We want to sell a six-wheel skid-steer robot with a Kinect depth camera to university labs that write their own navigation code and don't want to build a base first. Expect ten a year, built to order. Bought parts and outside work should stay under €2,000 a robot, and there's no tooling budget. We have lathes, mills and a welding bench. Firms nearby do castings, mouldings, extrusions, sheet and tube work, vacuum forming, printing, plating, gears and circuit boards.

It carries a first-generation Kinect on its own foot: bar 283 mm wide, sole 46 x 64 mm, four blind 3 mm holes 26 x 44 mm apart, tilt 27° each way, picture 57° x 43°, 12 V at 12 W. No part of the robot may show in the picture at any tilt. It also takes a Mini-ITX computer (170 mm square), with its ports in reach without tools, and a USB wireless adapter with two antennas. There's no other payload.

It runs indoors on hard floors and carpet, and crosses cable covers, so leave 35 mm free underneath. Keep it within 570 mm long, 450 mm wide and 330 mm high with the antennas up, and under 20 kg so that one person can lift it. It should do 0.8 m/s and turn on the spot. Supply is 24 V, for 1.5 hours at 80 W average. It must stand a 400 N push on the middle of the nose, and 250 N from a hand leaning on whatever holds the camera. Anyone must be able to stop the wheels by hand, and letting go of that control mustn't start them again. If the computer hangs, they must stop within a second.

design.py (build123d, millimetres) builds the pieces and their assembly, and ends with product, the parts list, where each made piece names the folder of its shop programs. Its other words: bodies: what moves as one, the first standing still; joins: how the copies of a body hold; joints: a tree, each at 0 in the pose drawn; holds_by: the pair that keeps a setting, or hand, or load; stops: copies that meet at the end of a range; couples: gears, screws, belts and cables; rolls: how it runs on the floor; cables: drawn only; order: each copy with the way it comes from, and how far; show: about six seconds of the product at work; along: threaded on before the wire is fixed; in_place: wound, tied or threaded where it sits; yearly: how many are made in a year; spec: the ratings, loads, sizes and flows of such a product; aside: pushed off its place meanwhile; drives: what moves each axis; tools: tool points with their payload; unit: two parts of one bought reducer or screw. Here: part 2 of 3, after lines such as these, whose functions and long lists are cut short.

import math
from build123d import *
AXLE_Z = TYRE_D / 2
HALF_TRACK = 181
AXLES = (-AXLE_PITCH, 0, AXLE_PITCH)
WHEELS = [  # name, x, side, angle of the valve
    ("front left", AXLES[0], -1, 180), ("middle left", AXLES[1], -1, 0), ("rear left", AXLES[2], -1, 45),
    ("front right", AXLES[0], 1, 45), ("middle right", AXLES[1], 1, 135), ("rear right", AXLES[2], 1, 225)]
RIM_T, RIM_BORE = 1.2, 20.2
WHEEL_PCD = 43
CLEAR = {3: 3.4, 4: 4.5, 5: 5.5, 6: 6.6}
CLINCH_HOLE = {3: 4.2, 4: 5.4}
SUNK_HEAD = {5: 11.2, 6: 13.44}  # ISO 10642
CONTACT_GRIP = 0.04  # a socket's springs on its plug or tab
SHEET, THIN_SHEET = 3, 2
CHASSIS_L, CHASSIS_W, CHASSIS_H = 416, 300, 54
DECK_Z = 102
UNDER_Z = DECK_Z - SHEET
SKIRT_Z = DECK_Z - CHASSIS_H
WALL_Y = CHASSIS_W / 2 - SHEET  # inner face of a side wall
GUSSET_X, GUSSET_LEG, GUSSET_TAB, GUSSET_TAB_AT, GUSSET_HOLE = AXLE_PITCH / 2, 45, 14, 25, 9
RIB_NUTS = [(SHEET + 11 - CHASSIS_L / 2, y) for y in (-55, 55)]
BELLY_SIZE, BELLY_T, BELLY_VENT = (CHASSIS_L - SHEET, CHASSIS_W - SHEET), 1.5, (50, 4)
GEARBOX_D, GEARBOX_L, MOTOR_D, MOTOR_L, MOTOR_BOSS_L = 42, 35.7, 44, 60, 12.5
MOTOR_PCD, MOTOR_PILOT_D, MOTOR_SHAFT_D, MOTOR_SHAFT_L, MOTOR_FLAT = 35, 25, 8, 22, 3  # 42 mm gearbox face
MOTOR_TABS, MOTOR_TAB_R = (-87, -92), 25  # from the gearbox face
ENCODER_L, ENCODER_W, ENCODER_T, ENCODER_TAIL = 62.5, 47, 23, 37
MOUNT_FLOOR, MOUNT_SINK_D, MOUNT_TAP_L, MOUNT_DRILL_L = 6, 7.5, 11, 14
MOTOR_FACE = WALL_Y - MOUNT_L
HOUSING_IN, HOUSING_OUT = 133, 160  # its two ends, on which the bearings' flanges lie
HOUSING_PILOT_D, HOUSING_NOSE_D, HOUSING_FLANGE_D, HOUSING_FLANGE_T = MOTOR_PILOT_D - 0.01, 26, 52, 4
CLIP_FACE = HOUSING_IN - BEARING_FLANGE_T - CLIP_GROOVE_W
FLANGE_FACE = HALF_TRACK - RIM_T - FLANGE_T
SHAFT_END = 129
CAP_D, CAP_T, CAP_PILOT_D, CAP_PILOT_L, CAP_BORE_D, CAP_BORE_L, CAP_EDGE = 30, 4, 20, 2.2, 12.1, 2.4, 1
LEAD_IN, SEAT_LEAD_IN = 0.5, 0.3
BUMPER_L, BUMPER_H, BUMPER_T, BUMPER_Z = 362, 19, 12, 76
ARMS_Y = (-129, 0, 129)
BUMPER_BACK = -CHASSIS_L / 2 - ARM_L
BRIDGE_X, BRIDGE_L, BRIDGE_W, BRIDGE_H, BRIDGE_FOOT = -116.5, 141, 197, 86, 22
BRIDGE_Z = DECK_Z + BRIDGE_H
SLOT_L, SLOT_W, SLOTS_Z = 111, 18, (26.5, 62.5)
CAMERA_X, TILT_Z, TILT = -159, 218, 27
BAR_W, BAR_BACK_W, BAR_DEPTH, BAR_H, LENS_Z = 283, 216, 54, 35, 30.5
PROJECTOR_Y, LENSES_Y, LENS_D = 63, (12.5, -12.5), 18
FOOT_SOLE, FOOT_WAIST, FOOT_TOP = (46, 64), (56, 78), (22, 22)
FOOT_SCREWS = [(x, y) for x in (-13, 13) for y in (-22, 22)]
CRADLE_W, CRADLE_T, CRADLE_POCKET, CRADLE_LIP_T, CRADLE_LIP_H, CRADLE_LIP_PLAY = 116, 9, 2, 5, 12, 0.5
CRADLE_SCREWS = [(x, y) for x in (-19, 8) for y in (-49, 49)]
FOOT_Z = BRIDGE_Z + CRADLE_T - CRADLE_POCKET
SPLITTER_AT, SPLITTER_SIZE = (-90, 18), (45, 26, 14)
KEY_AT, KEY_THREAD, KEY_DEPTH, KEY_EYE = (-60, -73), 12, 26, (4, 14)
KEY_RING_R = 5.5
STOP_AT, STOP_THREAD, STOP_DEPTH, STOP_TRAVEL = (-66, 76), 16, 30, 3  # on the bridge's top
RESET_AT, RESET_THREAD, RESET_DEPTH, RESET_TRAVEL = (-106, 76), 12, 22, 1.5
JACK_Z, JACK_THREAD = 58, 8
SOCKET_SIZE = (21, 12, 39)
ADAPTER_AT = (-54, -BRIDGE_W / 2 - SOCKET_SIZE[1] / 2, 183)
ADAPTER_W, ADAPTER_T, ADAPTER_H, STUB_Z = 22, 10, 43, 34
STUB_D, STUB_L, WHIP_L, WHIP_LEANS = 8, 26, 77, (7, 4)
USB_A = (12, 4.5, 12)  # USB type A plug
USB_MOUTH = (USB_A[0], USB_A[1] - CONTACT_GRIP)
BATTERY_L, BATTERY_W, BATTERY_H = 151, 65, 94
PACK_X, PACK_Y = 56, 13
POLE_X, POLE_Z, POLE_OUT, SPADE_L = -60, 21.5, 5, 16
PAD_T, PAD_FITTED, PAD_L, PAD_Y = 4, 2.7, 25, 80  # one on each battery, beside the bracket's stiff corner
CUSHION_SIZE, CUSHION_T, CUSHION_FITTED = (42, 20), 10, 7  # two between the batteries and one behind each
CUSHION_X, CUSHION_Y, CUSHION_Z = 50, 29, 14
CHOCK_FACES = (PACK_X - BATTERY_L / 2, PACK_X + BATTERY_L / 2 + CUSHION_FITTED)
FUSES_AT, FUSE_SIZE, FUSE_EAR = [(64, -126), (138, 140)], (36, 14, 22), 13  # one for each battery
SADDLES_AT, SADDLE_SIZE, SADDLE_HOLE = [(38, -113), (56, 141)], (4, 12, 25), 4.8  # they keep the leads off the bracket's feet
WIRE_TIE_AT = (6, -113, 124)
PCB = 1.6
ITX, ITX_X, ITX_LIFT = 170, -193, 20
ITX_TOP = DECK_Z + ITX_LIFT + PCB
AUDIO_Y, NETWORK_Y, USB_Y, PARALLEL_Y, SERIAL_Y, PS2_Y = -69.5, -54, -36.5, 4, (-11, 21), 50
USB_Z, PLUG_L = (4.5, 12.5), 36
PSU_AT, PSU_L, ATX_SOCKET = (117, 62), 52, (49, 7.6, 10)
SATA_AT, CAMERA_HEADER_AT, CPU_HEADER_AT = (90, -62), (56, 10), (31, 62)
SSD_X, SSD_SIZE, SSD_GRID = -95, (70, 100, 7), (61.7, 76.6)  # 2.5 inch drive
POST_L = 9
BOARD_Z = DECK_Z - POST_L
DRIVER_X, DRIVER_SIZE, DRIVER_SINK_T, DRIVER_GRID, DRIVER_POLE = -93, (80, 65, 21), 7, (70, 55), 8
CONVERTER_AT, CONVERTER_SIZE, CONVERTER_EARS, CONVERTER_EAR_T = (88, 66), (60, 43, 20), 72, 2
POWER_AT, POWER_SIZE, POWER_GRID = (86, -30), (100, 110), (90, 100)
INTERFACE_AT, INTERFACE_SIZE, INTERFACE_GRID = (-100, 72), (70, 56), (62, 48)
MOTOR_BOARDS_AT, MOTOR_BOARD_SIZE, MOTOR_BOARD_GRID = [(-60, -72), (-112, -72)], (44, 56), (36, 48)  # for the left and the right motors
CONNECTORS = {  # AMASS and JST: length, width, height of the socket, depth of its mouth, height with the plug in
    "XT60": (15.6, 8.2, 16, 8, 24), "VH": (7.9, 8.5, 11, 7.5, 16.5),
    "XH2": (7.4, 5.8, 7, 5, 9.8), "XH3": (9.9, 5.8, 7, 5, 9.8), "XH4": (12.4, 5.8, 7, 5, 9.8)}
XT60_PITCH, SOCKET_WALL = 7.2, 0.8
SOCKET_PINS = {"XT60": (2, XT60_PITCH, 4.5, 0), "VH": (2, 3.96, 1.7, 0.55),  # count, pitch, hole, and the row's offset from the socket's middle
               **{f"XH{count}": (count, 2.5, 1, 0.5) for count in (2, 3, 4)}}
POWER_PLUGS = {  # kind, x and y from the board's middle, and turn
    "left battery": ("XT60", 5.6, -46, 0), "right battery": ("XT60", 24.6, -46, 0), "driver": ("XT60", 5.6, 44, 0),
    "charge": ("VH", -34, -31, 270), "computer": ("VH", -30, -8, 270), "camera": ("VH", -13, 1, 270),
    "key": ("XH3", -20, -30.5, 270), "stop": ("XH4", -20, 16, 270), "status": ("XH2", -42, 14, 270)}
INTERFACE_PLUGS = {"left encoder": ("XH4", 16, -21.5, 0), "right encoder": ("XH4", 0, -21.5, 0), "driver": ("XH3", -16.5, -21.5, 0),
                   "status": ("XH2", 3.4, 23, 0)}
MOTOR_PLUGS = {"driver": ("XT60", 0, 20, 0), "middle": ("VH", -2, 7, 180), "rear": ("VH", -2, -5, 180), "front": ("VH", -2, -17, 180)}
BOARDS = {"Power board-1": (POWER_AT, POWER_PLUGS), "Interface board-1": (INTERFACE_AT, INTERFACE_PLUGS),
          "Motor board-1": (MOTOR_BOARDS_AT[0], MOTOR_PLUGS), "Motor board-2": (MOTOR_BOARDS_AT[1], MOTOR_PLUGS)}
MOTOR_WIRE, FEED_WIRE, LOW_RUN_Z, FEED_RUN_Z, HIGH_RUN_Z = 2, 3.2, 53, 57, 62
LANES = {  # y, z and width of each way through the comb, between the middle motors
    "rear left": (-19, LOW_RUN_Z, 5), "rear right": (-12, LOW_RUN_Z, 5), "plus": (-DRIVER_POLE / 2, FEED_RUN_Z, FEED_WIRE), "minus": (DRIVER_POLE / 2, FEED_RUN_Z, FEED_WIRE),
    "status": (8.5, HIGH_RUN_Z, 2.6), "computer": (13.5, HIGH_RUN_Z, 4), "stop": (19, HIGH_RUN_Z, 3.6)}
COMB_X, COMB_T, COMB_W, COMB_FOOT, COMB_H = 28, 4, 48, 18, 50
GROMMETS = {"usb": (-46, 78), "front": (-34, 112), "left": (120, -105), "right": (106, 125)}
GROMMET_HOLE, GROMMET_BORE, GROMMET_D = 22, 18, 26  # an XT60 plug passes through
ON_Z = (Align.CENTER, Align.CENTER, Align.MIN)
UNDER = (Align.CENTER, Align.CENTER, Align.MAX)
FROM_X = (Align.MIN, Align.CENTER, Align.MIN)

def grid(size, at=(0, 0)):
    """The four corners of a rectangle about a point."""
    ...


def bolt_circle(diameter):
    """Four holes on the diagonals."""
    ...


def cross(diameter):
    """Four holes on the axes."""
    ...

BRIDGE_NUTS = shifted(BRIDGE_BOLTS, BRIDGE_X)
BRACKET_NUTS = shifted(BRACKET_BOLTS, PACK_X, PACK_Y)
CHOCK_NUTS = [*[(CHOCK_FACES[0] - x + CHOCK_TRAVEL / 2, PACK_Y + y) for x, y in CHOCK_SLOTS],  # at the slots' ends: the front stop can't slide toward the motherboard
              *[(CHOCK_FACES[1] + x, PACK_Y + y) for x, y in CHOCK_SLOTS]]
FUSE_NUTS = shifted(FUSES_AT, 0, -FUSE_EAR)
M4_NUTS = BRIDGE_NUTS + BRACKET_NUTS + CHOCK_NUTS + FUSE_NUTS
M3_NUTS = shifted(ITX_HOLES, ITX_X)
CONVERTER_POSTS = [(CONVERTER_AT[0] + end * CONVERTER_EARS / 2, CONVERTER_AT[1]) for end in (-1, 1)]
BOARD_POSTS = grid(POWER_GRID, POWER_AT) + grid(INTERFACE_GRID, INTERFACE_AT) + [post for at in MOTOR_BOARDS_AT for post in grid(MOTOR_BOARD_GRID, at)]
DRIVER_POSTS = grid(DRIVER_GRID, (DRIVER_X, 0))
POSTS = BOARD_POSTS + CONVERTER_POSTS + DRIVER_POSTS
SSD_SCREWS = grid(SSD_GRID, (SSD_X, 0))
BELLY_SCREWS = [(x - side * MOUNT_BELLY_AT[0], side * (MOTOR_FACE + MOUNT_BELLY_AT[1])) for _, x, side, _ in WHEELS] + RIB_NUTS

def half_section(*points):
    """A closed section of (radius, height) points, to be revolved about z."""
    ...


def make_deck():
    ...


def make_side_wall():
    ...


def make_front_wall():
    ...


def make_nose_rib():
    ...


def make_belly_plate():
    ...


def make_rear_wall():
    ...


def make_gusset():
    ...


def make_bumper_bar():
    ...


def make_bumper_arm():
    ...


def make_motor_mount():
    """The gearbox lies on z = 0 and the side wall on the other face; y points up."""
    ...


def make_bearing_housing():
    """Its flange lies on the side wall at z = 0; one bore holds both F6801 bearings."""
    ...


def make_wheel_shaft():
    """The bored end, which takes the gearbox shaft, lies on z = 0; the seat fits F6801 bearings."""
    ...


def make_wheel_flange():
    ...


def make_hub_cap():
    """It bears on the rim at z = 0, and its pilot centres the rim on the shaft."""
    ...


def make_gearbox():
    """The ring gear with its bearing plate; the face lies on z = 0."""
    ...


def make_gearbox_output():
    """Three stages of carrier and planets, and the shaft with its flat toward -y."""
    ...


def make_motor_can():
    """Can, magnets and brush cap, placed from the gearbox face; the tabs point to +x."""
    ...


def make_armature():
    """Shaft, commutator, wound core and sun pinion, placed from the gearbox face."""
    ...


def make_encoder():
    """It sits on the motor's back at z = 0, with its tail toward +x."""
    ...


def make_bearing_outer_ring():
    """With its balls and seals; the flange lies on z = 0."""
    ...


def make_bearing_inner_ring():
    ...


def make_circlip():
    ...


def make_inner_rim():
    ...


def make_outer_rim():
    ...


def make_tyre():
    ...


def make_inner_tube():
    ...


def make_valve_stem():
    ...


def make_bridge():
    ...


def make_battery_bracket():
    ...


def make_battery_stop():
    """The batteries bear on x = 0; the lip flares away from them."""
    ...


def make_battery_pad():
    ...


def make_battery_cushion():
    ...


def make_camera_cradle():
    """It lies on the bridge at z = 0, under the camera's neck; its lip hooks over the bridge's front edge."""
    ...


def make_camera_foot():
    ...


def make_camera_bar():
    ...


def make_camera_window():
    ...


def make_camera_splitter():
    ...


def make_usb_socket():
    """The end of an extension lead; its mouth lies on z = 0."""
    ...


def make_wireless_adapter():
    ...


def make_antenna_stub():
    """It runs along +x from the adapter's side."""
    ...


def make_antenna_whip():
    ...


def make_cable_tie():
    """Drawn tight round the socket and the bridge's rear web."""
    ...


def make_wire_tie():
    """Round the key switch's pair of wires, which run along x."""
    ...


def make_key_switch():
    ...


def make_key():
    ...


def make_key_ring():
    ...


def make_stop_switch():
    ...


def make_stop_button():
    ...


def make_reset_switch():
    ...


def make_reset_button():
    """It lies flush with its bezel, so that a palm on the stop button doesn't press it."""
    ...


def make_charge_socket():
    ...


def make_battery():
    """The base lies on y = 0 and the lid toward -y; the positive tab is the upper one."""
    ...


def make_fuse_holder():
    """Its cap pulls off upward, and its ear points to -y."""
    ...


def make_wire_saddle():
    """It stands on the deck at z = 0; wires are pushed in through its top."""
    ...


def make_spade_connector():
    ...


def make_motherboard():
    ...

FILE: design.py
def make_audio_jacks():
    with BuildPart() as jacks:
        Box(22, 12, 35, align=FROM_X)
        with BuildSketch(Plane.YZ):
            with Locations((0, 7.5), (0, 18.5), (0, 29.5)):
                Circle(4.2)
                Circle(1.8, mode=Mode.SUBTRACT)
        extrude(amount=-2.5)
    return jacks.part


def make_network_stack():
    with BuildPart() as stack:
        Box(27, 18, 32, align=FROM_X)
        with BuildSketch(Plane.YZ):
            with Locations(*[(0, z) for z in USB_Z]):
                Rectangle(*USB_MOUTH)
            with Locations((0, 23)):
                Rectangle(11.8, 8)  # RJ45
            with Locations((0, 28)):
                Rectangle(5, 3)
        extrude(amount=USB_A[2], mode=Mode.SUBTRACT)
    return stack.part


def make_usb_stack():
    with BuildPart() as stack:
        Box(22, 15, 30, align=FROM_X)
        with BuildSketch(Plane.YZ):
            with Locations(*[(0, z) for z in USB_Z]):
                Rectangle(*USB_MOUTH)
            with Locations((0, 23)):
                Circle(5)  # mini-DIN
                Circle(3.8, mode=Mode.SUBTRACT)
        extrude(amount=USB_A[2], mode=Mode.SUBTRACT)
    return stack.part


def d_shell(width, z):
    """The face of a D-subminiature socket."""
    with BuildSketch(Plane.YZ) as shell:
        with Locations((0, z)):
            Trapezoid(width, 8, 80, rotation=180)
        fillet(shell.vertices(), 2)
    return shell.sketch


def make_parallel_port():
    with BuildPart() as port:
        with Locations((0, 0, 17)):
            Box(14, 54, 13, align=FROM_X)
        with Locations((14, 0, 0)):
            Box(6, 54, 30, align=FROM_X)
        extrude(d_shell(39, 23.5), -6)
        with BuildSketch(Plane.YZ):
            with Locations((-23.5, 23.5), (23.5, 23.5)):
                RegularPolygon(2.7, 6)
        extrude(amount=-5)
    return port.part


def make_serial_port():
    with BuildPart() as port:
        Box(12, 31, 13, align=FROM_X)
        extrude(d_shell(17, 6.5), -6)
        with BuildSketch(Plane.YZ):
            with Locations((-12.5, 6.5), (12.5, 6.5)):
                RegularPolygon(2.7, 6)
        extrude(amount=-5)
    return port.part


def make_keyboard_port():
    with BuildPart() as port:
        Box(20, 14, 20, align=FROM_X)
        with BuildSketch(Plane.YZ):
            with Locations((0, 11)):
                Circle(5)
                Circle(3.8, mode=Mode.SUBTRACT)
        extrude(amount=8, mode=Mode.SUBTRACT)
    return port.part


def make_heat_sink():
    with BuildPart() as sink:
        Box(50, 50, 43, align=ON_Z)
        with Locations((0, 0, 6)):
            with GridLocations(0, 4.4, 1, 11):
                Box(50, 2.8, 37, align=ON_Z, mode=Mode.SUBTRACT)
    return sink.part


def make_pci_slot():
    with BuildPart() as slot:
        Box(85, 9, 12, align=ON_Z)
        with Locations((0, 0, 4)):
            Box(81, 1.8, 8, align=ON_Z, mode=Mode.SUBTRACT)
    return slot.part


def make_memory_module():
    with BuildPart() as module:
        Box(138, 7, 6, align=ON_Z)
        Box(133, 1.3, 33, align=ON_Z)
        with Locations((0, 0, 14)):
            with GridLocations(15.5, 0, 8, 1):
                Box(11, 3.7, 12, align=ON_Z)
    return module.part


def make_computer_supply():
    with BuildPart() as supply:
        Box(PSU_L, 10, 14, align=ON_Z)
        Box(PSU_L, 1.6, 34, align=ON_Z)
        Box(ATX_SOCKET[0], ATX_SOCKET[1] - CONTACT_GRIP, ATX_SOCKET[2], align=ON_Z, mode=Mode.SUBTRACT)
        with Locations((PSU_L / 2 - 5, 0, 20), (5 - PSU_L / 2, 0, 20), (0, 0, 20)):
            Box(10, 10, 10, align=ON_Z)
    return supply.part


def make_usb_plug():
    """Its shoulder lies on x = 0."""
    with BuildPart() as plug:
        for x, width, height in ((0, 15, 7.5), (-22, 15, 7.5), (-26, 8, 6.5), (-PLUG_L, 5.5, 5)):
            with BuildSketch(Plane.YZ.offset(x)):
                RectangleRounded(width, height, 2)
        loft(ruled=True)
        with BuildSketch(Plane.YZ):
            Rectangle(*USB_A[:2])
        extrude(amount=USB_A[2])
    return plug.part


def make_solid_state_drive():
    with BuildPart() as drive:
        Box(*SSD_SIZE, align=ON_Z)
        fillet(drive.edges().filter_by(Axis.Z), 2)
        with Locations(*grid(SSD_GRID)):
            Cylinder(3 / 2, 5, align=ON_Z, mode=Mode.SUBTRACT)
    return drive.part


# ---------------------------------------------------------------- electronics under the deck, each built upright

def make_driver_heat_sink():
    with BuildPart() as sink:
        Box(*DRIVER_SIZE[:2], DRIVER_SINK_T, align=ON_Z)
        with Locations(*[(0, side * DRIVER_GRID[1] / 2, 2) for side in (-1, 1)]):
            with GridLocations(6, 0, 10, 1):
                Box(3.5, 12, DRIVER_SINK_T, align=ON_Z, mode=Mode.SUBTRACT)
        with Locations(*grid(DRIVER_GRID)):
            Hole(3.2 / 2)
    return sink.part


def make_motor_driver():
    length, width, height = DRIVER_SIZE[0], DRIVER_SIZE[1], DRIVER_SIZE[2] - DRIVER_SINK_T
    with BuildPart() as driver:
        Box(length, width - 18, PCB, align=ON_Z)
        with Locations(*[(length / 2 - 7, DRIVER_POLE * (k - 2.5)) for k in range(6)]):
            Box(14, DRIVER_POLE - 1, height, align=ON_Z)  # M2B, M2A, B-, B+, M1B, M1A
        with Locations((-12, 0)):
            Box(8, 16, 9, align=ON_Z)  # signal terminals
        with Locations((8, -12), (8, 12)):
            Cylinder(6, height - 2, align=ON_Z)
    return driver.part


def make_converter():
    with BuildPart() as converter:
        Box(*CONVERTER_SIZE, align=ON_Z)
        with Locations((0, 0, CONVERTER_SIZE[2])):
            with GridLocations(0, 6, 1, 6):
                Box(CONVERTER_SIZE[0], 3, 4, align=UNDER, mode=Mode.SUBTRACT)
        with BuildSketch():
            SlotCenterToCenter(CONVERTER_EARS, 12)
            with Locations((-CONVERTER_EARS / 2, 0), (CONVERTER_EARS / 2, 0)):
                Circle(CLEAR[3] / 2, mode=Mode.SUBTRACT)
        extrude(amount=CONVERTER_EAR_T)
    return converter.part


def bare_board(size, holes, plugs):
    with BuildPart() as board:
        Box(*size, PCB, align=ON_Z)
        with Locations(*grid(holes)):
            Hole(3.2 / 2)
        for kind, x, y, turn in plugs.values():
            count, pitch, hole, offset = SOCKET_PINS[kind]
            with Locations(Pos(x, -y) * Rot(0, 0, turn) * Pos(0, offset)):
                with GridLocations(pitch, 0, count, 1):
                    Hole(hole / 2)
    return board.part


def make_power_board():
    return bare_board(POWER_SIZE, POWER_GRID, POWER_PLUGS)


def make_interface_board():
    return bare_board(INTERFACE_SIZE, INTERFACE_GRID, INTERFACE_PLUGS)


def make_motor_board():
    return bare_board(MOTOR_BOARD_SIZE, MOTOR_BOARD_GRID, MOTOR_PLUGS)


def keyed_section(kind, z, grip=0):
    """A plug's nose: two cut corners let it go in one way only."""
    length, width = CONNECTORS[kind][:2]
    with BuildSketch(Plane.XY.offset(z)) as section:
        Rectangle(length - 2 * SOCKET_WALL, width - 2 * SOCKET_WALL - grip)
        chamfer(section.vertices().group_by(Axis.X)[0], width / 5)
    return section.sketch


def make_board_socket(kind):
    length, width, height, mouth, _ = CONNECTORS[kind]
    with BuildPart() as socket:
        Box(length, width, height, align=ON_Z)
        extrude(keyed_section(kind, height, CONTACT_GRIP), -mouth, mode=Mode.SUBTRACT)
    return socket.part


def make_board_plug(kind):
    """Placed from the board's face."""
    length, width, height, mouth, top = CONNECTORS[kind]
    with BuildPart() as plug:
        extrude(keyed_section(kind, height), 0.5 - mouth)
        chamfer(plug.edges().group_by(Axis.Z)[0], SEAT_LEAD_IN)
        with Locations((0, 0, height)):
            Box(length, width, top - height, align=ON_Z)
    return plug.part


def make_cable_comb():
    """Its foot lies on the deck's underside at z = 0; the leads go in from below, and the belly plate shuts them in."""
    with BuildPart() as comb:
        Box(COMB_T, COMB_W, COMB_H, align=UNDER)
        Box(COMB_FOOT, COMB_W, 3, align=(Align.MAX, Align.CENTER, Align.MAX))
        fillet(comb.edges().filter_by(Axis.Y).filter_by_position(Axis.Z, -3.1, -2.9).sort_by(Axis.X)[-1], 5)
        with BuildSketch(Plane.YZ):
            for y, z, width in LANES.values():
                with Locations((y, z - UNDER_Z)):
                    Circle(width / 2 + 0.2)
                    Rectangle(width + 0.4, COMB_H, align=(Align.CENTER, Align.MAX))
        extrude(amount=COMB_T, both=True, mode=Mode.SUBTRACT)
    return comb.part


def make_grommet():
    bore, neck, lip, barb = GROMMET_BORE / 2, GROMMET_HOLE / 2, GROMMET_D / 2, 0.6
    with BuildPart() as grommet:
        revolve(half_section((bore, -3), (neck - barb, -3), (neck + barb, 0), (neck, 0), (neck, SHEET), (lip, SHEET), (lip - 1, SHEET + 2), (bore, SHEET + 2)), Axis.Z)
    return grommet.part


# ---------------------------------------------------------------- standard fasteners

def hexagon(flats, z=0):
    with BuildSketch(Plane.XY.offset(z)) as outline:
        RegularPolygon(flats / 2, 6, major_radius=False)
    return outline.sketch


def make_button_screw(d, length):
    head, height = 1.9 * d, 0.55 * d
    with BuildPart() as screw:
        revolve(half_section((0, -length), (0.39 * d, -length), (d / 2, 0.12 * d - length), (d / 2, 0), (head / 2, 0),
                             (head / 2, 0.15 * height), (0.45 * head, 0.4 * height), (0.39 * d, height), (0, height)), Axis.Z)
        extrude(hexagon(0.6 * d, height), -0.6 * height, mode=Mode.SUBTRACT)
    return screw.part


def make_countersunk_screw(d, length):
    head = SUNK_HEAD[d]
    with BuildPart() as screw:
        revolve(half_section((0, -length), (0.4 * d, -length), (d / 2, 0.1 * d - length), (d / 2, (d - head) / 2), (head / 2, 0), (0, 0)), Axis.Z)
        extrude(hexagon(0.65 * d), -0.4 * d, mode=Mode.SUBTRACT)
    return screw.part


def make_wheel_bolt():
    with BuildPart() as bolt:
        extrude(hexagon(8), 3.5)
        Cylinder(5 / 2, 10, align=UNDER)
    return bolt.part


def make_socket_screw(d, head, length):
    with BuildPart() as screw:
        Cylinder(head / 2, d, align=ON_Z)
        Cylinder(d / 2, length, align=UNDER)
        chamfer(screw.edges().sort_by(Axis.Z)[0], 0.12 * d)
        extrude(hexagon(0.75 * d, d), -0.55 * d, mode=Mode.SUBTRACT)
    return screw.part


def make_nut(d, flats, height, insert=0):
    with BuildPart() as nut:
        extrude(hexagon(flats), height)
        if insert:
            with Locations((0, 0, height)):
                Cone(0.47 * flats, 0.4 * flats, insert, align=ON_Z)
        Hole(d / 2)
    return nut.part


def make_clinch_nut(d, body, height):
    with BuildPart() as nut:
        Cylinder(body / 2, height, align=ON_Z)
        Cylinder(CLINCH_HOLE[d] / 2, 0.9, align=UNDER)
        Hole(d / 2)
    return nut.part


def make_press_standoff():
    with BuildPart() as standoff:
        Cylinder(CLINCH_HOLE[3] / 2, POST_L, align=ON_Z)
        Hole(3 / 2)
    return standoff.part


def make_hex_standoff(d, flats, length, stud):
    with BuildPart() as standoff:
        extrude(hexagon(flats), length)
        Cylinder(d / 2, stud, align=UNDER)
        with Locations((0, 0, length)):
            Cylinder(d / 2, 10, align=UNDER, mode=Mode.SUBTRACT)
    return standoff.part


# ---------------------------------------------------------------- places

FLIP = Rot(180, 0, 0)


def outward(x, side, z=AXLE_Z):
    """A frame on the centre plane whose z points out to that side and whose y points up."""
    return Pos(x, 0, z) * Rot(0, 0, 90 + 90 * side) * Rot(90, 0, 0)


def endwise(end, y, z):
    """A frame on the middle axle's plane whose z points out to that end and whose y points up."""
    return Pos(0, y, z) * Rot(0, 0, 90 * end) * Rot(90, 0, 0)


def connectors(kind):
    """Each socket of that kind: its board, and its frame on that board's underside."""
    return [(board, Pos(at[0] + x, at[1] + y, PLUG_Z) * FLIP * Rot(0, 0, turn))
            for board, (at, plugs) in BOARDS.items() for this, x, y, turn in plugs.values() if this == kind]


PLUG_Z = BOARD_Z - PCB
AXLE_FRAMES = [outward(x, side) for _, x, side, _ in WHEELS]
WHEEL_FRAMES = [outward(x, side) * Pos(0, 0, HALF_TRACK) * Rot(0, 0, valve) for _, x, side, valve in WHEELS]
TAB_WAYS = [1 if x < 0 else -1 for _, x, _, _ in WHEELS]  # each motor's tabs face a bay between the axles
MOTOR_FRAMES = [outward(x, side) * Pos(0, 0, MOTOR_FACE) * Rot(0, 0, 90 + 90 * side * way) for (_, x, side, _), way in zip(WHEELS, TAB_WAYS)]
BEARING_FRAMES = [f * end for f in AXLE_FRAMES for end in (Pos(0, 0, HOUSING_IN) * FLIP, Pos(0, 0, HOUSING_OUT))]
WITH_ENCODER = (0, 3)
CAMERA = Pos(CAMERA_X, 0, TILT_Z)
COMPUTER = Pos(ITX_X, 0, ITX_TOP)
BATTERY_FRAMES = [Pos(PACK_X, PACK_Y, DECK_Z + BATTERY_W / 2) * turn * Pos(0, -CUSHION_FITTED / 2) for turn in (Rot(0, 0, 0), FLIP)]
STUB_FRAMES = [Pos(ADAPTER_AT) * Pos(end * ADAPTER_W / 2, 0, STUB_Z) * Rot(0, 0, 90 - 90 * end) for end in (-1, 1)]

if __name__ == "__main__":
    side_wall, gusset, arm, chock = make_side_wall(), make_gusset(), make_bumper_arm(), make_battery_stop()
    mount, housing, shaft, flange, cap = make_motor_mount(), make_bearing_housing(), make_wheel_shaft(), make_wheel_flange(), make_hub_cap()
    gearbox, output, can, armature, encoder = make_gearbox(), make_gearbox_output(), make_motor_can(), make_armature(), make_encoder()
    outer_ring, inner_ring, circlip = make_bearing_outer_ring(), make_bearing_inner_ring(), make_circlip()
    inner_rim, outer_rim, tyre, tube, valve = make_inner_rim(), make_outer_rim(), make_tyre(), make_inner_tube(), make_valve_stem()
    battery, spade, grommet, plug, serial = make_battery(), make_spade_connector(), make_grommet(), make_usb_plug(), make_serial_port()
    pad, window, stub, whip = make_battery_pad(), make_camera_window(), make_antenna_stub(), make_antenna_whip()
    cushion, fuse, saddle, motor_board = make_battery_cushion(), make_fuse_holder(), make_wire_saddle(), make_motor_board()
    sockets, plugs = ({kind: make(kind) for kind in CONNECTORS} for make in (make_board_socket, make_board_plug))
    m3x6, m3x16, m3x20, m4x8 = make_button_screw(3, 6), make_button_screw(3, 16), make_button_screw(3, 20), make_button_screw(4, 8)
    m3x12, m4x16, m5x12 = make_button_screw(3, 12), make_button_screw(4, 16), make_button_screw(5, 12)
    sunk_m5, sunk_m6 = make_countersunk_screw(5, 20), make_countersunk_screw(6, 12)
    bolt, socket_m4, m3_nut = make_wheel_bolt(), make_socket_screw(4, 7, 12), make_nut(3, 5.5, 2.4, 1.6)
    clinch_m4, clinch_m3, post = make_clinch_nut(4, 7.9, 2), make_clinch_nut(3, 6.3, 1.5), make_press_standoff()
    board_standoff = make_hex_standoff(3, 5.5, ITX_LIFT, 5)
    assembly = Compound(children=[
        Pos(0, 0, UNDER_Z) * make_deck(),  # Deck-1
        *[outward(0, side) * Pos(0, 0, WALL_Y) * side_wall for side in (-1, 1)],  # Side wall
        endwise(-1, 0, SKIRT_Z) * Pos(0, 0, CHASSIS_L / 2 - SHEET) * make_front_wall(),  # Front wall-1
        endwise(1, 0, SKIRT_Z) * Pos(0, 0, CHASSIS_L / 2 - SHEET) * make_rear_wall(),  # Rear wall-1
        *[Pos(x, y, UNDER_Z) * Rot(0, 0, -90 * y / WALL_Y) * Rot(-90, 0, 0) * Pos(0, 0, -SHEET / 2) * gusset for x, y in grid((2 * GUSSET_X, 2 * WALL_Y))],  # Gusset
        *[Pos(x, y, UNDER_Z) * FLIP * clinch_m4 for x, y in M4_NUTS],  # Clinch nut M4
        Pos(0, 0, SKIRT_Z) * make_nose_rib(),  # Nose rib-1
        *[Pos(x, y, SKIRT_Z + SHEET) * clinch_m4 for x, y in RIB_NUTS],  # Rib nut
        *[Pos(x, y, UNDER_Z) * FLIP * clinch_m3 for x, y in M3_NUTS],  # Clinch nut M3
        *[Pos(x, y, DECK_Z) * FLIP * post for x, y in POSTS],  # Press standoff
        *[Pos(x, y, UNDER_Z) * grommet for x, y in GROMMETS.values()],  # Grommet
        *[endwise(-1, y, BUMPER_Z) * Pos(0, 0, CHASSIS_L / 2) * arm for y in ARMS_Y],  # Bumper arm
        *[endwise(-1, y, BUMPER_Z) * Pos(0, 0, CHASSIS_L / 2 - SHEET) * FLIP * m5x12 for y in ARMS_Y],  # Arm screw
        endwise(-1, 0, BUMPER_Z) * Pos(0, 0, -BUMPER_BACK) * make_bumper_bar(),  # Bumper bar-1
        *[endwise(-1, y, BUMPER_Z) * Pos(0, 0, BUMPER_T - BUMPER_BACK) * sunk_m5 for y in ARMS_Y],  # Bumper screw
        *[f * gearbox for f in MOTOR_FRAMES],  # Gearbox
        *[f * can for f in MOTOR_FRAMES],  # Motor can
        *[f * armature for f in MOTOR_FRAMES],  # Armature
        *[f * Pos(0, 0, MOTOR_FACE) * output for f in AXLE_FRAMES],  # Gearbox output
        *[MOTOR_FRAMES[k] * Pos(0, 0, -GEARBOX_L - MOTOR_L) * encoder for k in WITH_ENCODER],  # Encoder
        *[f * Pos(0, 0, MOTOR_FACE) * mount for f in AXLE_FRAMES],  # Motor mount
        *[f * Pos(x, y, MOTOR_FACE + MOUNT_FLOOR) * socket_m4 for f in AXLE_FRAMES for x, y in cross(MOTOR_PCD)],  # Motor screw
        *[f * Pos(0, 0, CHASSIS_W / 2) * housing for f in AXLE_FRAMES],  # Bearing housing
        *[f * Pos(x, y, CHASSIS_W / 2 + HOUSING_FLANGE_T) * m4x16 for f in AXLE_FRAMES for x, y in bolt_circle(WHEEL_PCD)],  # Wall screw
        *[f * outer_ring for f in BEARING_FRAMES],  # Bearing outer ring
        *[f * inner_ring for f in BEARING_FRAMES],  # Bearing inner ring
        *[f * Pos(0, 0, CLIP_FACE) * circlip for f in AXLE_FRAMES],  # Circlip
        *[f * Pos(0, 0, SHAFT_END) * shaft for f in AXLE_FRAMES],  # Wheel shaft
        *[f * Pos(0, 0, FLANGE_FACE - HALF_TRACK) * flange for f in WHEEL_FRAMES],  # Wheel flange
        *[f * FLIP * inner_rim for f in WHEEL_FRAMES],  # Inner rim
        *[f * outer_rim for f in WHEEL_FRAMES],  # Outer rim
        *[f * tyre for f in WHEEL_FRAMES],  # Tyre
        *[f * tube for f in WHEEL_FRAMES],  # Inner tube
        *[f * valve for f in WHEEL_FRAMES],  # Valve stem
        *[f * Pos(0, 0, RIM_T) * cap for f in WHEEL_FRAMES],  # Hub cap
        *[f * Pos(0, 0, RIM_T + CAP_T) * sunk_m6 for f in WHEEL_FRAMES],  # Cap screw
        *[f * Pos(x, y, RIM_T) * bolt for f in WHEEL_FRAMES for x, y in bolt_circle(WHEEL_PCD)],  # Wheel bolt
        Pos(DRIVER_X, 0, BOARD_Z) * FLIP * make_driver_heat_sink(),  # Driver heat sink-1
        Pos(DRIVER_X, 0, BOARD_Z - DRIVER_SINK_T) * FLIP * make_motor_driver(),  # Motor driver-1
        *[Pos(x, y, BOARD_Z - DRIVER_SINK_T) * FLIP * m3x12 for x, y in DRIVER_POSTS],  # Driver screw
        Pos(COMB_X, 0, UNDER_Z) * make_cable_comb(),  # Cable comb-1
        Pos(*POWER_AT, BOARD_Z) * FLIP * make_power_board(),  # Power board-1
        Pos(*INTERFACE_AT, BOARD_Z) * FLIP * make_interface_board(),  # Interface board-1
        *[Pos(*at, BOARD_Z) * FLIP * motor_board for at in MOTOR_BOARDS_AT],  # Motor board
        *[f * sockets["XT60"] for _, f in connectors("XT60")],  # XT60 socket
        *[f * plugs["XT60"] for _, f in connectors("XT60")],  # XT60 plug
        *[f * sockets["VH"] for _, f in connectors("VH")],  # VH socket
        *[f * plugs["VH"] for _, f in connectors("VH")],  # VH plug
        *[f * sockets["XH2"] for _, f in connectors("XH2")],  # XH2 socket
        *[f * plugs["XH2"] for _, f in connectors("XH2")],  # XH2 plug
        *[f * sockets["XH3"] for _, f in connectors("XH3")],  # XH3 socket
        *[f * plugs["XH3"] for _, f in connectors("XH3")],  # XH3 plug
        *[f * sockets["XH4"] for _, f in connectors("XH4")],  # XH4 socket
        *[f * plugs["XH4"] for _, f in connectors("XH4")],  # XH4 plug
        Pos(*CONVERTER_AT, BOARD_Z) * FLIP * make_converter(),  # Converter-1
        *[Pos(x, y, BOARD_Z - PCB) * FLIP * m3x6 for x, y in BOARD_POSTS],  # Board screw
        *[Pos(x, y, BOARD_Z - CONVERTER_EAR_T) * FLIP * m3x6 for x, y in CONVERTER_POSTS],  # Converter screw
        Pos(0, 0, SKIRT_Z - BELLY_T) * make_belly_plate(),  # Belly plate-1
        *[Pos(x, y, SKIRT_Z - BELLY_T) * FLIP * m4x8 for x, y in BELLY_SCREWS],  # Belly screw
        endwise(1, 0, JACK_Z) * Pos(0, 0, CHASSIS_L / 2) * make_charge_socket(),  # Charge socket-1
        endwise(1, 0, JACK_Z) * Pos(0, 0, CHASSIS_L / 2 - SHEET) * FLIP * make_nut(JACK_THREAD, 13, 4),  # Charge socket nut-1
        *[f * battery for f in BATTERY_FRAMES],  # Battery
        *[f * Pos(POLE_X, -BATTERY_H - POLE_OUT, POLE_Z) * spade for f in BATTERY_FRAMES],  # Positive spade
        *[f * Pos(POLE_X, -BATTERY_H - POLE_OUT, -POLE_Z) * spade for f in BATTERY_FRAMES],  # Negative spade
        *[Pos(x, PACK_Y, DECK_Z) * Rot(0, 0, turn) * chock for x, turn in zip(CHOCK_FACES, (180, 0))],  # Battery stop
        *[Pos(x, y, DECK_Z + THIN_SHEET) * m4x8 for x, y in CHOCK_NUTS],  # Stop screw
        *[Pos(x, y, DECK_Z) * fuse for x, y in FUSES_AT],  # Battery fuse
        *[Pos(x, y, DECK_Z + THIN_SHEET) * m4x8 for x, y in FUSE_NUTS],  # Fuse screw
        *[Pos(x, y, DECK_Z) * saddle for x, y in SADDLES_AT],  # Wire saddle
        *[Pos(PACK_X, PACK_Y + side * PAD_Y, DECK_Z + BATTERY_W) * pad for side in (-1, 1)],  # Battery pad
        *[BATTERY_FRAMES[1] * Pos(end * CUSHION_X, 0) * Rot(-90, 0, 0) * cushion for end in (-1, 1)],  # Battery cushion
        *[endwise(-1, PACK_Y + side * CUSHION_Y, DECK_Z + CUSHION_Z) * Pos(0, 0, -CHOCK_FACES[1]) * cushion for side in (-1, 1)],  # Battery cushion
        Pos(PACK_X, PACK_Y, DECK_Z) * make_battery_bracket(),  # Battery bracket-1
        *[Pos(x, y, DECK_Z + THIN_SHEET) * m4x8 for x, y in BRACKET_NUTS],  # Bracket screw
        Pos(SSD_X, 0, DECK_Z) * make_solid_state_drive(),  # Solid state drive-1
        *[Pos(x, y, UNDER_Z) * FLIP * m3x6 for x, y in SSD_SCREWS],  # Drive screw
        *[Pos(x, y, DECK_Z) * board_standoff for x, y in M3_NUTS],  # Motherboard standoff
        COMPUTER * make_motherboard(),  # Motherboard-1
        COMPUTER * Pos(0, AUDIO_Y) * make_audio_jacks(),  # Audio jacks-1
        COMPUTER * Pos(0, NETWORK_Y) * make_network_stack(),  # Network stack-1
        COMPUTER * Pos(0, USB_Y) * make_usb_stack(),  # USB stack-1
        COMPUTER * Pos(0, PARALLEL_Y) * make_parallel_port(),  # Parallel port-1
        *[COMPUTER * Pos(0, y) * serial for y in SERIAL_Y],  # Serial port
        COMPUTER * Pos(0, PS2_Y) * make_keyboard_port(),  # Keyboard port-1
        COMPUTER * Pos(57, -30) * make_heat_sink(),  # Heat sink-1
        COMPUTER * Pos(72, -78) * make_pci_slot(),  # PCI slot-1
        COMPUTER * Pos(95, 36) * make_memory_module(),  # Memory module-1
        COMPUTER * Pos(PSU_AT) * make_computer_supply(),  # Computer supply-1
        *[Pos(x, y, ITX_TOP) * m3x6 for x, y in M3_NUTS],  # Motherboard screw
        *[COMPUTER * Pos(0, y, z) * plug for y, z in ((NETWORK_Y, USB_Z[1]), (USB_Y, USB_Z[0]))],  # USB plug
        Pos(BRIDGE_X, 0, DECK_Z) * make_bridge(),  # Bridge-1
        *[Pos(x, y, DECK_Z + SHEET) * m4x8 for x, y in BRIDGE_NUTS],  # Bridge screw
        Pos(CAMERA_X, 0, BRIDGE_Z) * make_camera_cradle(),  # Camera cradle-1
        *[Pos(CAMERA_X + x, y, BRIDGE_Z + CRADLE_T) * m3x20 for x, y in CRADLE_SCREWS],  # Cradle screw
        *[Pos(CAMERA_X + x, y, BRIDGE_Z - SHEET) * FLIP * m3_nut for x, y in CRADLE_SCREWS],  # Cradle nut
        CAMERA * make_camera_foot(),  # Camera foot-1
        CAMERA * make_camera_bar(),  # Camera bar-1
        CAMERA * Pos(2 - BAR_DEPTH / 2, PROJECTOR_Y, LENS_Z) * Rot(0, -90, 0) * window,  # Projector window-1
        *[CAMERA * Pos(2 - BAR_DEPTH / 2, y, LENS_Z) * Rot(0, -90, 0) * window for y in LENSES_Y],  # Camera window
        *[Pos(CAMERA_X + x, y, BRIDGE_Z - SHEET) * FLIP * m3x16 for x, y in FOOT_SCREWS],  # Foot screw

        Pos(*SPLITTER_AT, BRIDGE_Z - SHEET) * make_camera_splitter(),  # Camera splitter-1
        Pos(*KEY_AT, BRIDGE_Z) * make_key_switch(),  # Key switch-1
        Pos(*KEY_AT, BRIDGE_Z) * make_key(),  # Key-1
        Pos(*KEY_AT, BRIDGE_Z) * Pos(KEY_EYE[0], 0, KEY_EYE[1]) * Rot(0, 45, 0) * Pos(KEY_RING_R + 0.9, 0, 0) * make_key_ring(),  # Key ring-1
        Pos(*KEY_AT, BRIDGE_Z - SHEET) * FLIP * make_nut(KEY_THREAD, 14, 2.5),  # Key switch nut-1
        Pos(WIRE_TIE_AT) * make_wire_tie(),  # Wire tie-1
        Pos(*STOP_AT, BRIDGE_Z) * make_stop_switch(),  # Stop switch-1
        Pos(*STOP_AT, BRIDGE_Z) * make_stop_button(),  # Stop button-1
        Pos(*STOP_AT, BRIDGE_Z - SHEET) * FLIP * make_nut(STOP_THREAD, 19, 3),  # Stop switch nut-1
        Pos(*RESET_AT, BRIDGE_Z) * make_reset_switch(),  # Reset switch-1
        Pos(*RESET_AT, BRIDGE_Z) * make_reset_button(),  # Reset button-1
        Pos(*RESET_AT, BRIDGE_Z - SHEET) * FLIP * make_nut(RESET_THREAD, 14, 2.5),  # Reset switch nut-1
        Pos(ADAPTER_AT) * make_usb_socket(),  # USB socket-1
        Pos(*ADAPTER_AT[:2], DECK_Z + SLOTS_Z[1]) * make_cable_tie(),  # Cable tie-1
        Pos(ADAPTER_AT) * make_wireless_adapter(),  # Wireless adapter-1
        *[f * stub for f in STUB_FRAMES],  # Antenna stub
        *[f * Pos(STUB_L, 0, 0) * Rot(0, -end * lean, 0) * whip for f, end, lean in zip(STUB_FRAMES, (-1, 1), WHIP_LEANS)],  # Antenna whip
    ])


# ---------------------------------------------------------------- wiring

def lead(d, colour, *corners, bend=0):
    """A cable along straight runs, with each corner rounded to a radius of 3.2 diameters or more."""
    corners = [Vector(c) for c in corners]
    ways = [(b - a).normalized() for a, b in zip(corners, corners[1:])]
    marks = [(corners[0], ways[0])]
    for corner, before, after in zip(corners[1:], ways, ways[1:]):
        reach = max(bend, 3.2 * d) * math.tan(math.radians(before.get_angle(after)) / 2)
        marks += [(corner - before * reach, before), (corner + after * reach, after)]
    marks.append((corners[-1], ways[-1]))
    return {"d": d, "finish": colour + " rubber", "through": [["chassis", list(at), list(way)] for at, way in marks]}


def twin(d, colours, first, apart, *corners, last=None):
    """Two wires side by side: they lie to either side of the corners by apart, by first where they start, and by last where they rise into their plug."""
    steps = [first, (apart[0], first[1])] + [apart] * (len(corners) - 4) + [last or apart] * 2
    return [lead(d, colour, *[Vector(corner) + Vector(*step) * way for corner, step in zip(corners, steps)]) for colour, way in zip(colours, (1, -1))]


def on_board(at, pin):
    return at[0] + pin[0], at[1] + pin[1]


def into(board, name, z, dx=0):
    """The last two corners of a lead that runs at height z and rises into this plug."""
    at, plugs = BOARDS[board]
    kind, *place, _ = plugs[name]
    x, y = on_board(at, place)
    return (x + dx, y, z), (x + dx, y, PLUG_Z - CONNECTORS[kind][-1])


def out_of(board, name, z, dx=0):
    return into(board, name, z, dx)[::-1]


def lane(name, *places):
    """Corners on a way through the comb."""
    return [(x, *LANES[name][:2]) for x in places]


def through(name, dx=0, dy=0):
    return GROMMETS[name][0] + dx, GROMMETS[name][1] + dy


POWER, INTERFACE, LEFT_BOARD, RIGHT_BOARD = BOARDS
MINUS, PLUS = -XT60_PITCH / 2, XT60_PITCH / 2
POLES_X, POLES_Z = DRIVER_X + DRIVER_SIZE[0] / 2 - 7, BOARD_Z - DRIVER_SIZE[2]
SPADE_X = PACK_X + POLE_X + SPADE_L
LEFT_Y, RIGHT_Y = (PACK_Y + side * (CUSHION_FITTED / 2 + BATTERY_H + POLE_OUT) for side in (-1, 1))
LOW_Z, HIGH_Z = (DECK_Z + BATTERY_W / 2 + way * POLE_Z for way in (-1, 1))
KEY_Z, STOP_Z, RESET_Z = (BRIDGE_Z - depth for depth in (KEY_DEPTH, STOP_DEPTH, RESET_DEPTH))
(_, LEFT_RUN_Y), (_, RIGHT_RUN_Y) = SADDLES_AT
LEFT_FUSE, RIGHT_FUSE = ([(x + end * FUSE_SIZE[0] / 2, y, LOW_Z) for end in (-1, 1)] for x, y in FUSES_AT)
TABS_Y = MOTOR_FACE + sum(MOTOR_TABS) / 2
SPLITTER_Z = BRIDGE_Z - SHEET - SPLITTER_SIZE[2] / 2
SPLITTER_FRONT, SPLITTER_BACK = (SPLITTER_AT[0] + end * SPLITTER_SIZE[0] / 2 for end in (-1, 1))
PSU_X, PSU_Y, PSU_Z = ITX_X + PSU_AT[0], PSU_AT[1], ITX_TOP + 25
SSD_Y, SSD_Z = SSD_SIZE[1] / 2, DECK_Z + SSD_SIZE[2] / 2
ITX_AT, HEADER_Z = (ITX_X, 0), ITX_TOP + 8
SATA_X, CPU_X = ITX_X + SATA_AT[0], ITX_X + CPU_HEADER_AT[0]


def motor_leads(k, out, *corners, across=-1.4):
    """Two 18 AWG wires that leave motor k's tabs for this distance, and end in its own plug on its side's motor board."""
    (name, x, side, _), way = WHEELS[k], TAB_WAYS[k]
    start, z = x + way * MOTOR_TAB_R, corners[-1][2]
    return twin(MOTOR_WIRE, ("red", "black"), (0, side * (MOTOR_TABS[0] - MOTOR_TABS[1]) / 2), (across * side, 1.5 * side),
                (start, side * TABS_Y, AXLE_Z), (start + way * out, side * TABS_Y, AXLE_Z), *corners, *into(LEFT_BOARD if side < 0 else RIGHT_BOARD, name.split()[0], z),
                last=(-side * SOCKET_PINS["VH"][1] / 2, 1.5 * side))


# Supply rails
#   12 V from each battery, 9 Ah: its own 12 AWG lead, with a 40 A fuse beside the plus terminal and an XT60 plug that passes its grommet whole.
#     The two are joined in series on the power board. The batteries' own 6.3 mm tabs carry 17 A at rated torque, and the peak only for seconds.
#   24 V standby, 2.5 A resettable fuse: the charge socket, and the key switch (red and white pair), which feeds the main relay's coil.
#   24 V switched, 17 A rated and 42 A at peak: 70 A main relay.
#   24 V motors, 14 A rated and 39 A at peak: 70 A drive relay; 12 AWG to the dual 25 A driver, whose current limit is set to 19.5 A a channel.
#   24 V stop circuit, 0.5 A resettable fuse: four-core lead to the stop and reset buttons. Reset pulls in a self-holding relay, which charges the driver
#     through a resistor and then lets the drive relay close. The stop button drops both, and releasing it does nothing until reset is pressed.
#   24 V computer, 2 A, 3 A resettable fuse: two-core lead to the wide-input supply, which feeds the drive and the motherboard; that starts when power comes.
#   12 V camera, 1.1 A, 1.35 A resettable fuse on the 24 V side: converter, two-core lead to the splitter, and on through the camera's own lead.
#   5 V USB, 0.5 A a port: the interface board with both encoders, and the wireless adapter.
# Loads and inputs
#   Left motors: driver channel 1; right motors: channel 2; each channel on 12 AWG to a motor board, and from there on 18 AWG pairs. No brakes.
#     Red leaves the same tab of every motor, and goes to pin 1 of all three left plugs and to pin 2 of all three right ones, so that all six wheels roll the same way.
#   A motor draws 2.3 A at rated torque and 6.5 A stalled. Its own resettable fuse holds 2.5 A and trips from 5 A, in about 15 s at stall.
#   Encoders on the front motors: four-core leads to the interface board, which commands the driver over a three-core serial lead.
#   Stop circuit and motor rail: two-core status lead to the interface board. When either is dead it sends the driver zero, clears its speed loop,
#     and takes no order until both are back and the computer has sent zero.
#   Camera, its tilt motor and its fan: the camera's lead, with USB from the splitter to a header on the motherboard.
CABLES = [
    # motors
    *motor_leads(0, 8, (-138, -100, HIGH_RUN_Z), across=1.4),
    *motor_leads(1, 9, (-34, -65, HIGH_RUN_Z)),
    *motor_leads(2, 8, (139, -TABS_Y, LOW_RUN_Z), *lane("rear left", 70, -36), (-42, -77, LOW_RUN_Z)),
    *motor_leads(3, 19, (-128, TABS_Y, LOW_RUN_Z), (-132, -89, LOW_RUN_Z), across=1.4),
    *motor_leads(4, 8, (-33, TABS_Y, LOW_RUN_Z), (-96, -20, LOW_RUN_Z), (-96, -65, LOW_RUN_Z)),
    *motor_leads(5, 8, (139, TABS_Y, LOW_RUN_Z), *lane("rear right", 100, -50), (-86, -36, LOW_RUN_Z), (-86, -77, LOW_RUN_Z)),
    # left battery: plus to its fuse, on to the plug, and minus
    lead(FEED_WIRE, "white", (SPADE_X, LEFT_Y, HIGH_Z), (20, LEFT_Y, HIGH_Z), (26, -112, 152), (31, LEFT_FUSE[0][1], LOW_Z), LEFT_FUSE[0]),
    lead(FEED_WIRE, "#5a1a1a", LEFT_FUSE[1], (93, LEFT_FUSE[1][1], LOW_Z), (95, -106, 149), (*through("left", 3), 149), (*through("left", 3), FEED_RUN_Z),
         *into(POWER, "left battery", FEED_RUN_Z, PLUS)),
    lead(FEED_WIRE, "black", (SPADE_X, LEFT_Y, LOW_Z), (21, LEFT_Y, LOW_Z), (25, LEFT_RUN_Y, 109), (95, LEFT_RUN_Y, 109), (*through("left", -1, -5), 109),
         (*through("left", -1, -5), FEED_RUN_Z), (95, -94, FEED_RUN_Z), *into(POWER, "left battery", FEED_RUN_Z, MINUS)),
    # right battery
    lead(FEED_WIRE, "#5a1a1a", (SPADE_X, RIGHT_Y, LOW_Z), (21, RIGHT_Y, LOW_Z), (25, RIGHT_RUN_Y, LOW_Z), (100, RIGHT_RUN_Y, LOW_Z), RIGHT_FUSE[0]),
    lead(FEED_WIRE, "#5a1a1a", RIGHT_FUSE[1], (168, RIGHT_FUSE[1][1], LOW_Z), (168, 118, LOW_Z), (*through("right", 3, -5), LOW_Z), (*through("right", 3, -5), FEED_RUN_Z),
         *into(POWER, "right battery", FEED_RUN_Z, PLUS)),
    lead(FEED_WIRE, "black", (SPADE_X, RIGHT_Y, HIGH_Z), (22, RIGHT_Y, HIGH_Z), (24, RIGHT_RUN_Y, 150), (33, RIGHT_RUN_Y, 120), (84, RIGHT_RUN_Y, 120),
         (*through("right", -3, 2), 120), (*through("right", -3, 2), FEED_RUN_Z), *into(POWER, "right battery", FEED_RUN_Z, MINUS)),
    # driver feed, and each channel to its motor board
    *[lead(FEED_WIRE, colour, *out_of(POWER, "driver", FEED_RUN_Z, pin), *lane(name, x, POLES_X), (POLES_X, LANES[name][0], POLES_Z))
      for colour, name, pin, x in (("black", "minus", MINUS, 70), ("red", "plus", PLUS, 82))],
    *[lead(FEED_WIRE, colour, (POLES_X + pin, side * poles * DRIVER_POLE, POLES_Z), (POLES_X + pin, side * poles * DRIVER_POLE, FEED_RUN_Z), *into(board, "driver", FEED_RUN_Z, pin))
      for board, side, wires in ((LEFT_BOARD, -1, (("black", MINUS, 1.5), ("red", PLUS, 2.5))), (RIGHT_BOARD, 1, (("black", MINUS, 2.5), ("red", PLUS, 1.5))))
      for colour, pin, poles in wires],
    # key switch pair
    *twin(1.8, ("white", "red"), (0, 2), (0.8, 0.9, 0.9), (KEY_AT[0] + 2, KEY_AT[1], KEY_Z), (KEY_AT[0] + 2, KEY_AT[1], 136), (-30, -91, 129), (-6, LEFT_RUN_Y, 125),
          WIRE_TIE_AT, (42, LEFT_RUN_Y, 118), (90, LEFT_RUN_Y, 118), (*through("left", -3, 3), 118), (*through("left", -3, 3), 66), (78, -90, 66), *into(POWER, "key", 66)),
    # stop button, on to the reset button, their status, and the charge socket
    lead(3.6, "yellow", *out_of(POWER, "stop", HIGH_RUN_Z), *lane("stop", POWER_AT[0] + POWER_PLUGS["stop"][1], -40), (*through("front", 0, -5), HIGH_RUN_Z),
         (*through("front", 0, -5), 140), (-34, 82, 140), (STOP_AT[0] + 2, STOP_AT[1], 140), (STOP_AT[0] + 2, STOP_AT[1], STOP_Z)),
    lead(2.6, "yellow", (STOP_AT[0] - 2, STOP_AT[1], STOP_Z), (STOP_AT[0] - 2, STOP_AT[1], 142), (*RESET_AT, 142), (*RESET_AT, RESET_Z)),
    lead(2.6, "grey", *out_of(POWER, "status", HIGH_RUN_Z), *lane("status", POWER_AT[0] + POWER_PLUGS["status"][1], -51), (-51, 80, HIGH_RUN_Z), *into(INTERFACE, "status", HIGH_RUN_Z)),
    lead(3, "black", (CHASSIS_L / 2 - 13, 0, JACK_Z), (160, 0, JACK_Z), (125, 0, HIGH_RUN_Z), *into(POWER, "charge", HIGH_RUN_Z)),
    # computer feed, converter feed, and camera feed, which shares the stop lead's way through the comb
    lead(4, "black", *out_of(POWER, "computer", HIGH_RUN_Z), *lane("computer", POWER_AT[0] + POWER_PLUGS["computer"][1], -46), (*through("front", -4, 3), HIGH_RUN_Z),
         (*through("front", -4, 3), PSU_Z), (-36, PSU_Y, PSU_Z), (PSU_X + PSU_L / 2, PSU_Y, PSU_Z)),
    lead(3, "black", *out_of(POWER, "camera", 64), (73, 10, 64), (73, 33, 83), (73, CONVERTER_AT[1] - CONVERTER_SIZE[1] / 2, 83)),
    lead(3, "black", (66, CONVERTER_AT[1] + CONVERTER_SIZE[1] / 2, 83), (66, 98, 83), (66, 98, FEED_RUN_Z), *[(x, y, FEED_RUN_Z) for x, y, _ in lane("stop", 50, -39)],
         (*through("front", 4, 3), FEED_RUN_Z), (*through("front", 4, 3), SPLITTER_Z), (-30, SPLITTER_AT[1] + 7, SPLITTER_Z), (SPLITTER_BACK, SPLITTER_AT[1] + 7, SPLITTER_Z)),
    # camera lead, and the splitter's USB lead
    lead(3.6, "black", (CAMERA_X + FOOT_SOLE[0] / 2 + 9, 0, FOOT_Z + 9), (-98, 0, FOOT_Z + 9), (-24, 39, BRIDGE_Z - SHEET),
         (-24, SPLITTER_AT[1] - 9, SPLITTER_Z), (SPLITTER_BACK, SPLITTER_AT[1] - 9, SPLITTER_Z)),
    lead(3, "black", (SPLITTER_FRONT, SPLITTER_AT[1] - 8, SPLITTER_Z), (*on_board(ITX_AT, CAMERA_HEADER_AT), SPLITTER_Z), (*on_board(ITX_AT, CAMERA_HEADER_AT), HEADER_Z)),
    # processor feed, and the drive's data and power leads
    *[lead(1.6, "black", (PSU_X - PSU_L / 2, PSU_Y + 2 * k, PSU_Z), (-110, PSU_Y + 2 * k, PSU_Z), (-130, PSU_Y + 2 * k, 170 + k), (CPU_X + 9 - 5 * k, PSU_Y + 2 * k, 169 + k),
           (CPU_X - 3 * k, PSU_Y + 2 * k, 160 + 2 * k), (CPU_X - 3 * k, PSU_Y + 2 * k, HEADER_Z), bend=11) for k in (-1, 1)],
    lead(2.4, "red", (SSD_X + 13, SSD_Y, SSD_Z), (SSD_X + 13, 90, SSD_Z), (SSD_X + 13, 90, 164), (-72, SATA_AT[1], 164), (SATA_X, SATA_AT[1], 164), (SATA_X, SATA_AT[1], ITX_TOP + 7)),
    lead(2, "black", (PSU_X - 21, SSD_Y, SSD_Z), (PSU_X - 21, 90, SSD_Z), (PSU_X - 21, 90, PSU_Z), (PSU_X - 21, PSU_Y + 5, PSU_Z)),
    # USB to the interface board, and USB to the wireless adapter
    lead(3, "black", (ITX_X - PLUG_L, NETWORK_Y, ITX_TOP + USB_Z[1]), (-243, NETWORK_Y, ITX_TOP + USB_Z[1]), (-243, 10, 133), (-240, 76, 128), (-217, 80, 125), (-226, 40, 120), (-232, -28, 100),
         (-220, -2, 88), (-215, 44, 98), (-212, 46, 116), (-180, 62, 114), (*through("usb", 0, -3), 114), (*through("usb", 0, -3), 84), (INTERFACE_AT[0] + 34, GROMMETS["usb"][1] - 3, 84)),
    lead(3, "black", (ITX_X - PLUG_L, USB_Y, ITX_TOP + USB_Z[0]), (-238, USB_Y, ITX_TOP + USB_Z[0]), (-249, -27, 107), (-248, -31, 88), (-246, -58, 80), (-232, -72, 97), (-216, -90, 116),
         (-170, -88, 115), (-120, -68, 114), (-52, -68, 114), (-28, -90, 114), (-32, -114, 114), (*ADAPTER_AT[:2], 114), (*ADAPTER_AT[:2], ADAPTER_AT[2] - SOCKET_SIZE[2] - 12)),
    # encoders, and the serial lead to the driver
    *[lead(3, "grey", (AXLES[0] + ENCODER_TAIL, 14 * side, 63), (INTERFACE_AT[0] + INTERFACE_PLUGS[name][1], 14 * side, 63), *into(INTERFACE, name, 63))
      for name, side in (("left encoder", -1), ("right encoder", 1))],
    lead(2.6, "grey", (DRIVER_X - 12, 0, BOARD_Z - DRIVER_SINK_T - 9), (DRIVER_X - 12, 0, 68), *into(INTERFACE, "driver", 68)),
]


# ---------------------------------------------------------------- product

def copies(name, count, first=1):
    return [f"{name}-{k}" for k in range(first, first + count)]


def of_wheel(k, *names, each=1):
    """The copies of these pieces that belong to wheel k, counted from 0."""
    return [copy for name in names for copy in copies(name, each, k * each + 1)]


def made(folder, material, finish):
    return {"folder": folder, "material": material, "finish": finish}


def bought(name, finish, material, grams, **more):
    return {"bought": name, "finish": finish, "material": material, "grams": grams, **more}


def thread(d, start, end, male=False, pitch=None):
    return {"male": male, "d": d, "pitch": pitch or {3: 0.5, 4: 0.7, 5: 0.8, 6: 1}[d], "from": list(start), "to": list(end)}


def put(names, way=(0, 0, 1), travel=40):
    return {"put": [names] if isinstance(names, str) else names, "from": list(way), "travel": travel}


UP, DOWN, AHEAD, BEHIND = (0, 0, 1), (0, 0, -1), (-1, 0, 0), (1, 0, 0)
SHEET_ALLOY, BAR_ALLOY = "aluminium 5052-H32", "aluminium 6061-T6"
GEARMOTOR = "DC gear motor 24 V 55 W, 6.5 A at stall, with 42 mm planetary gearing 49:1, 122 rpm"
WHEEL = "pneumatic wheel 6 x 2 inch with split steel rim"
BEARING = "flanged ball bearing F6801-2RS C3"  # the larger clearance, as both rings are pressed
KINECT = "Kinect depth camera 12 V 12 W with tilt motor and worm"
MOTHERBOARD = "Mini-ITX motherboard 25 W with processor, cooler and memory"
ADAPTER = "USB wireless adapter 5 V 2 W with two friction-swivel antennas"
DRIVER = "dual motor driver 24 V 2 x 25 A with current limit"
KEY_SWITCH = "key switch 12 mm, on-off, 24 V 1 A, with detent"
STOP_SWITCH = "latching emergency stop switch 16 mm, 24 V 3 A"
RESET_SWITCH = "momentary push button switch 12 mm, 24 V 2 A, with return spring"
CONNECTOR_NAMES = {"XT60": "XT60 60 A", "VH": "JST VH 2-way 10 A", "XH2": "JST XH 2-way 3 A", "XH3": "JST XH 3-way 3 A", "XH4": "JST XH 4-way 3 A"}
SOCKETS = [(f"{kind} socket-{k}", f"{kind} plug-{k}", board) for kind in CONNECTORS for k, (board, _) in enumerate(connectors(kind), 1)]
PORTS = ["Audio jacks-1", "Network stack-1", "USB stack-1", "Parallel port-1", *copies("Serial port", 2), "Keyboard port-1",
         "Heat sink-1", "PCI slot-1", "Memory module-1"]
CAMERA_BAR = ["Camera bar-1", "Projector window-1", *copies("Camera window", 2)]
WALLS = [*copies("Side wall", 2), "Front wall-1", "Rear wall-1"]
STAND_BACK = {copy: [CUSHION_FITTED, 0, 0] for copy in ["Battery stop-2", *copies("Battery cushion", 2, 3)]}


def drive_steps(k):
    """A gearmotor on its mount is lifted into the chassis. The hub, built aside, goes through the wall into the same mount, and four screws clamp the three."""
    # Two bearings, 24 apart, carry the wheel: 470 N on the outer one when the robot turns on two wheels, against 1040 N static; the gearbox gives torque only
    name, x, side, valve = WHEELS[k]
    out, inward = (0, side, 0), (0, -side, 0)
    encoder = [f"Encoder-{WITH_ENCODER.index(k) + 1}"] if k in WITH_ENCODER else []
    rings = [of_wheel(2 * k + end, "Bearing outer ring", "Bearing inner ring") for end in (0, 1)]
    screws = of_wheel(k, "Wall screw", each=4)
    # The wall screws go straight through the flange's plain holes; where its tapped holes stand over them, they are laid in behind it and the driver passes through those
    screw_steps = [put(screws, out)] if valve % 90 else [{"put": screws[row::2], "path": [[0, side * 17, 0], [0, 0, 40 * way]]} for row, way in enumerate((-1, 1))]
    return [
        {"group": name + " drive", "steps": [
            {"put": of_wheel(k, "Gearbox", "Motor can", "Armature", "Gearbox output") + encoder},
            put(of_wheel(k, "Motor mount"), out), put(of_wheel(k, "Motor screw", each=4), out)]},
        {"put": [f"@{name} drive"], "path": [[14, 0, 0], [0, 0, -70]]} if x < 0 else put(f"@{name} drive", DOWN, 70),
        {"group": name + " shaft", "steps": [{"put": of_wheel(k, "Wheel shaft")}, put(of_wheel(k, "Wheel flange"), out)]},
        # No pressing force goes through the balls: a tube through the housing's open end backs the outer bearing's inner ring while the shaft goes in,
        # and the inner bearing is then pressed on both rings at once, with housing and shaft both supported
        {"group": name + " hub", "steps": [
            {"put": of_wheel(k, "Bearing housing")}, put(rings[1], out, 10), put(f"@{name} shaft", out),
            put(rings[0], inward, 10), put(of_wheel(k, "Circlip"), inward, 10)]},
        put(f"@{name} hub", out), *screw_steps]


def wheel_steps(k):
    """A wheel, centred by its cap and bolted to the flange before its tube is blown up."""
    out = (0, WHEELS[k][2], 0)
    return [put(of_wheel(k, "Inner rim", "Outer rim", "Tyre", "Inner tube", "Valve stem"), out, 60),
            put(of_wheel(k, "Hub cap"), out), put(of_wheel(k, "Cap screw"), out), put(of_wheel(k, "Wheel bolt", each=4), out)]


def board_steps(board):
    """A board with its sockets soldered on, lifted onto its standoffs."""
    return [{"group": board, "steps": [{"put": [board]}, put([socket for socket, _, on in SOCKETS if on == board], DOWN, 10)]}, put("@" + board, DOWN, 60)]
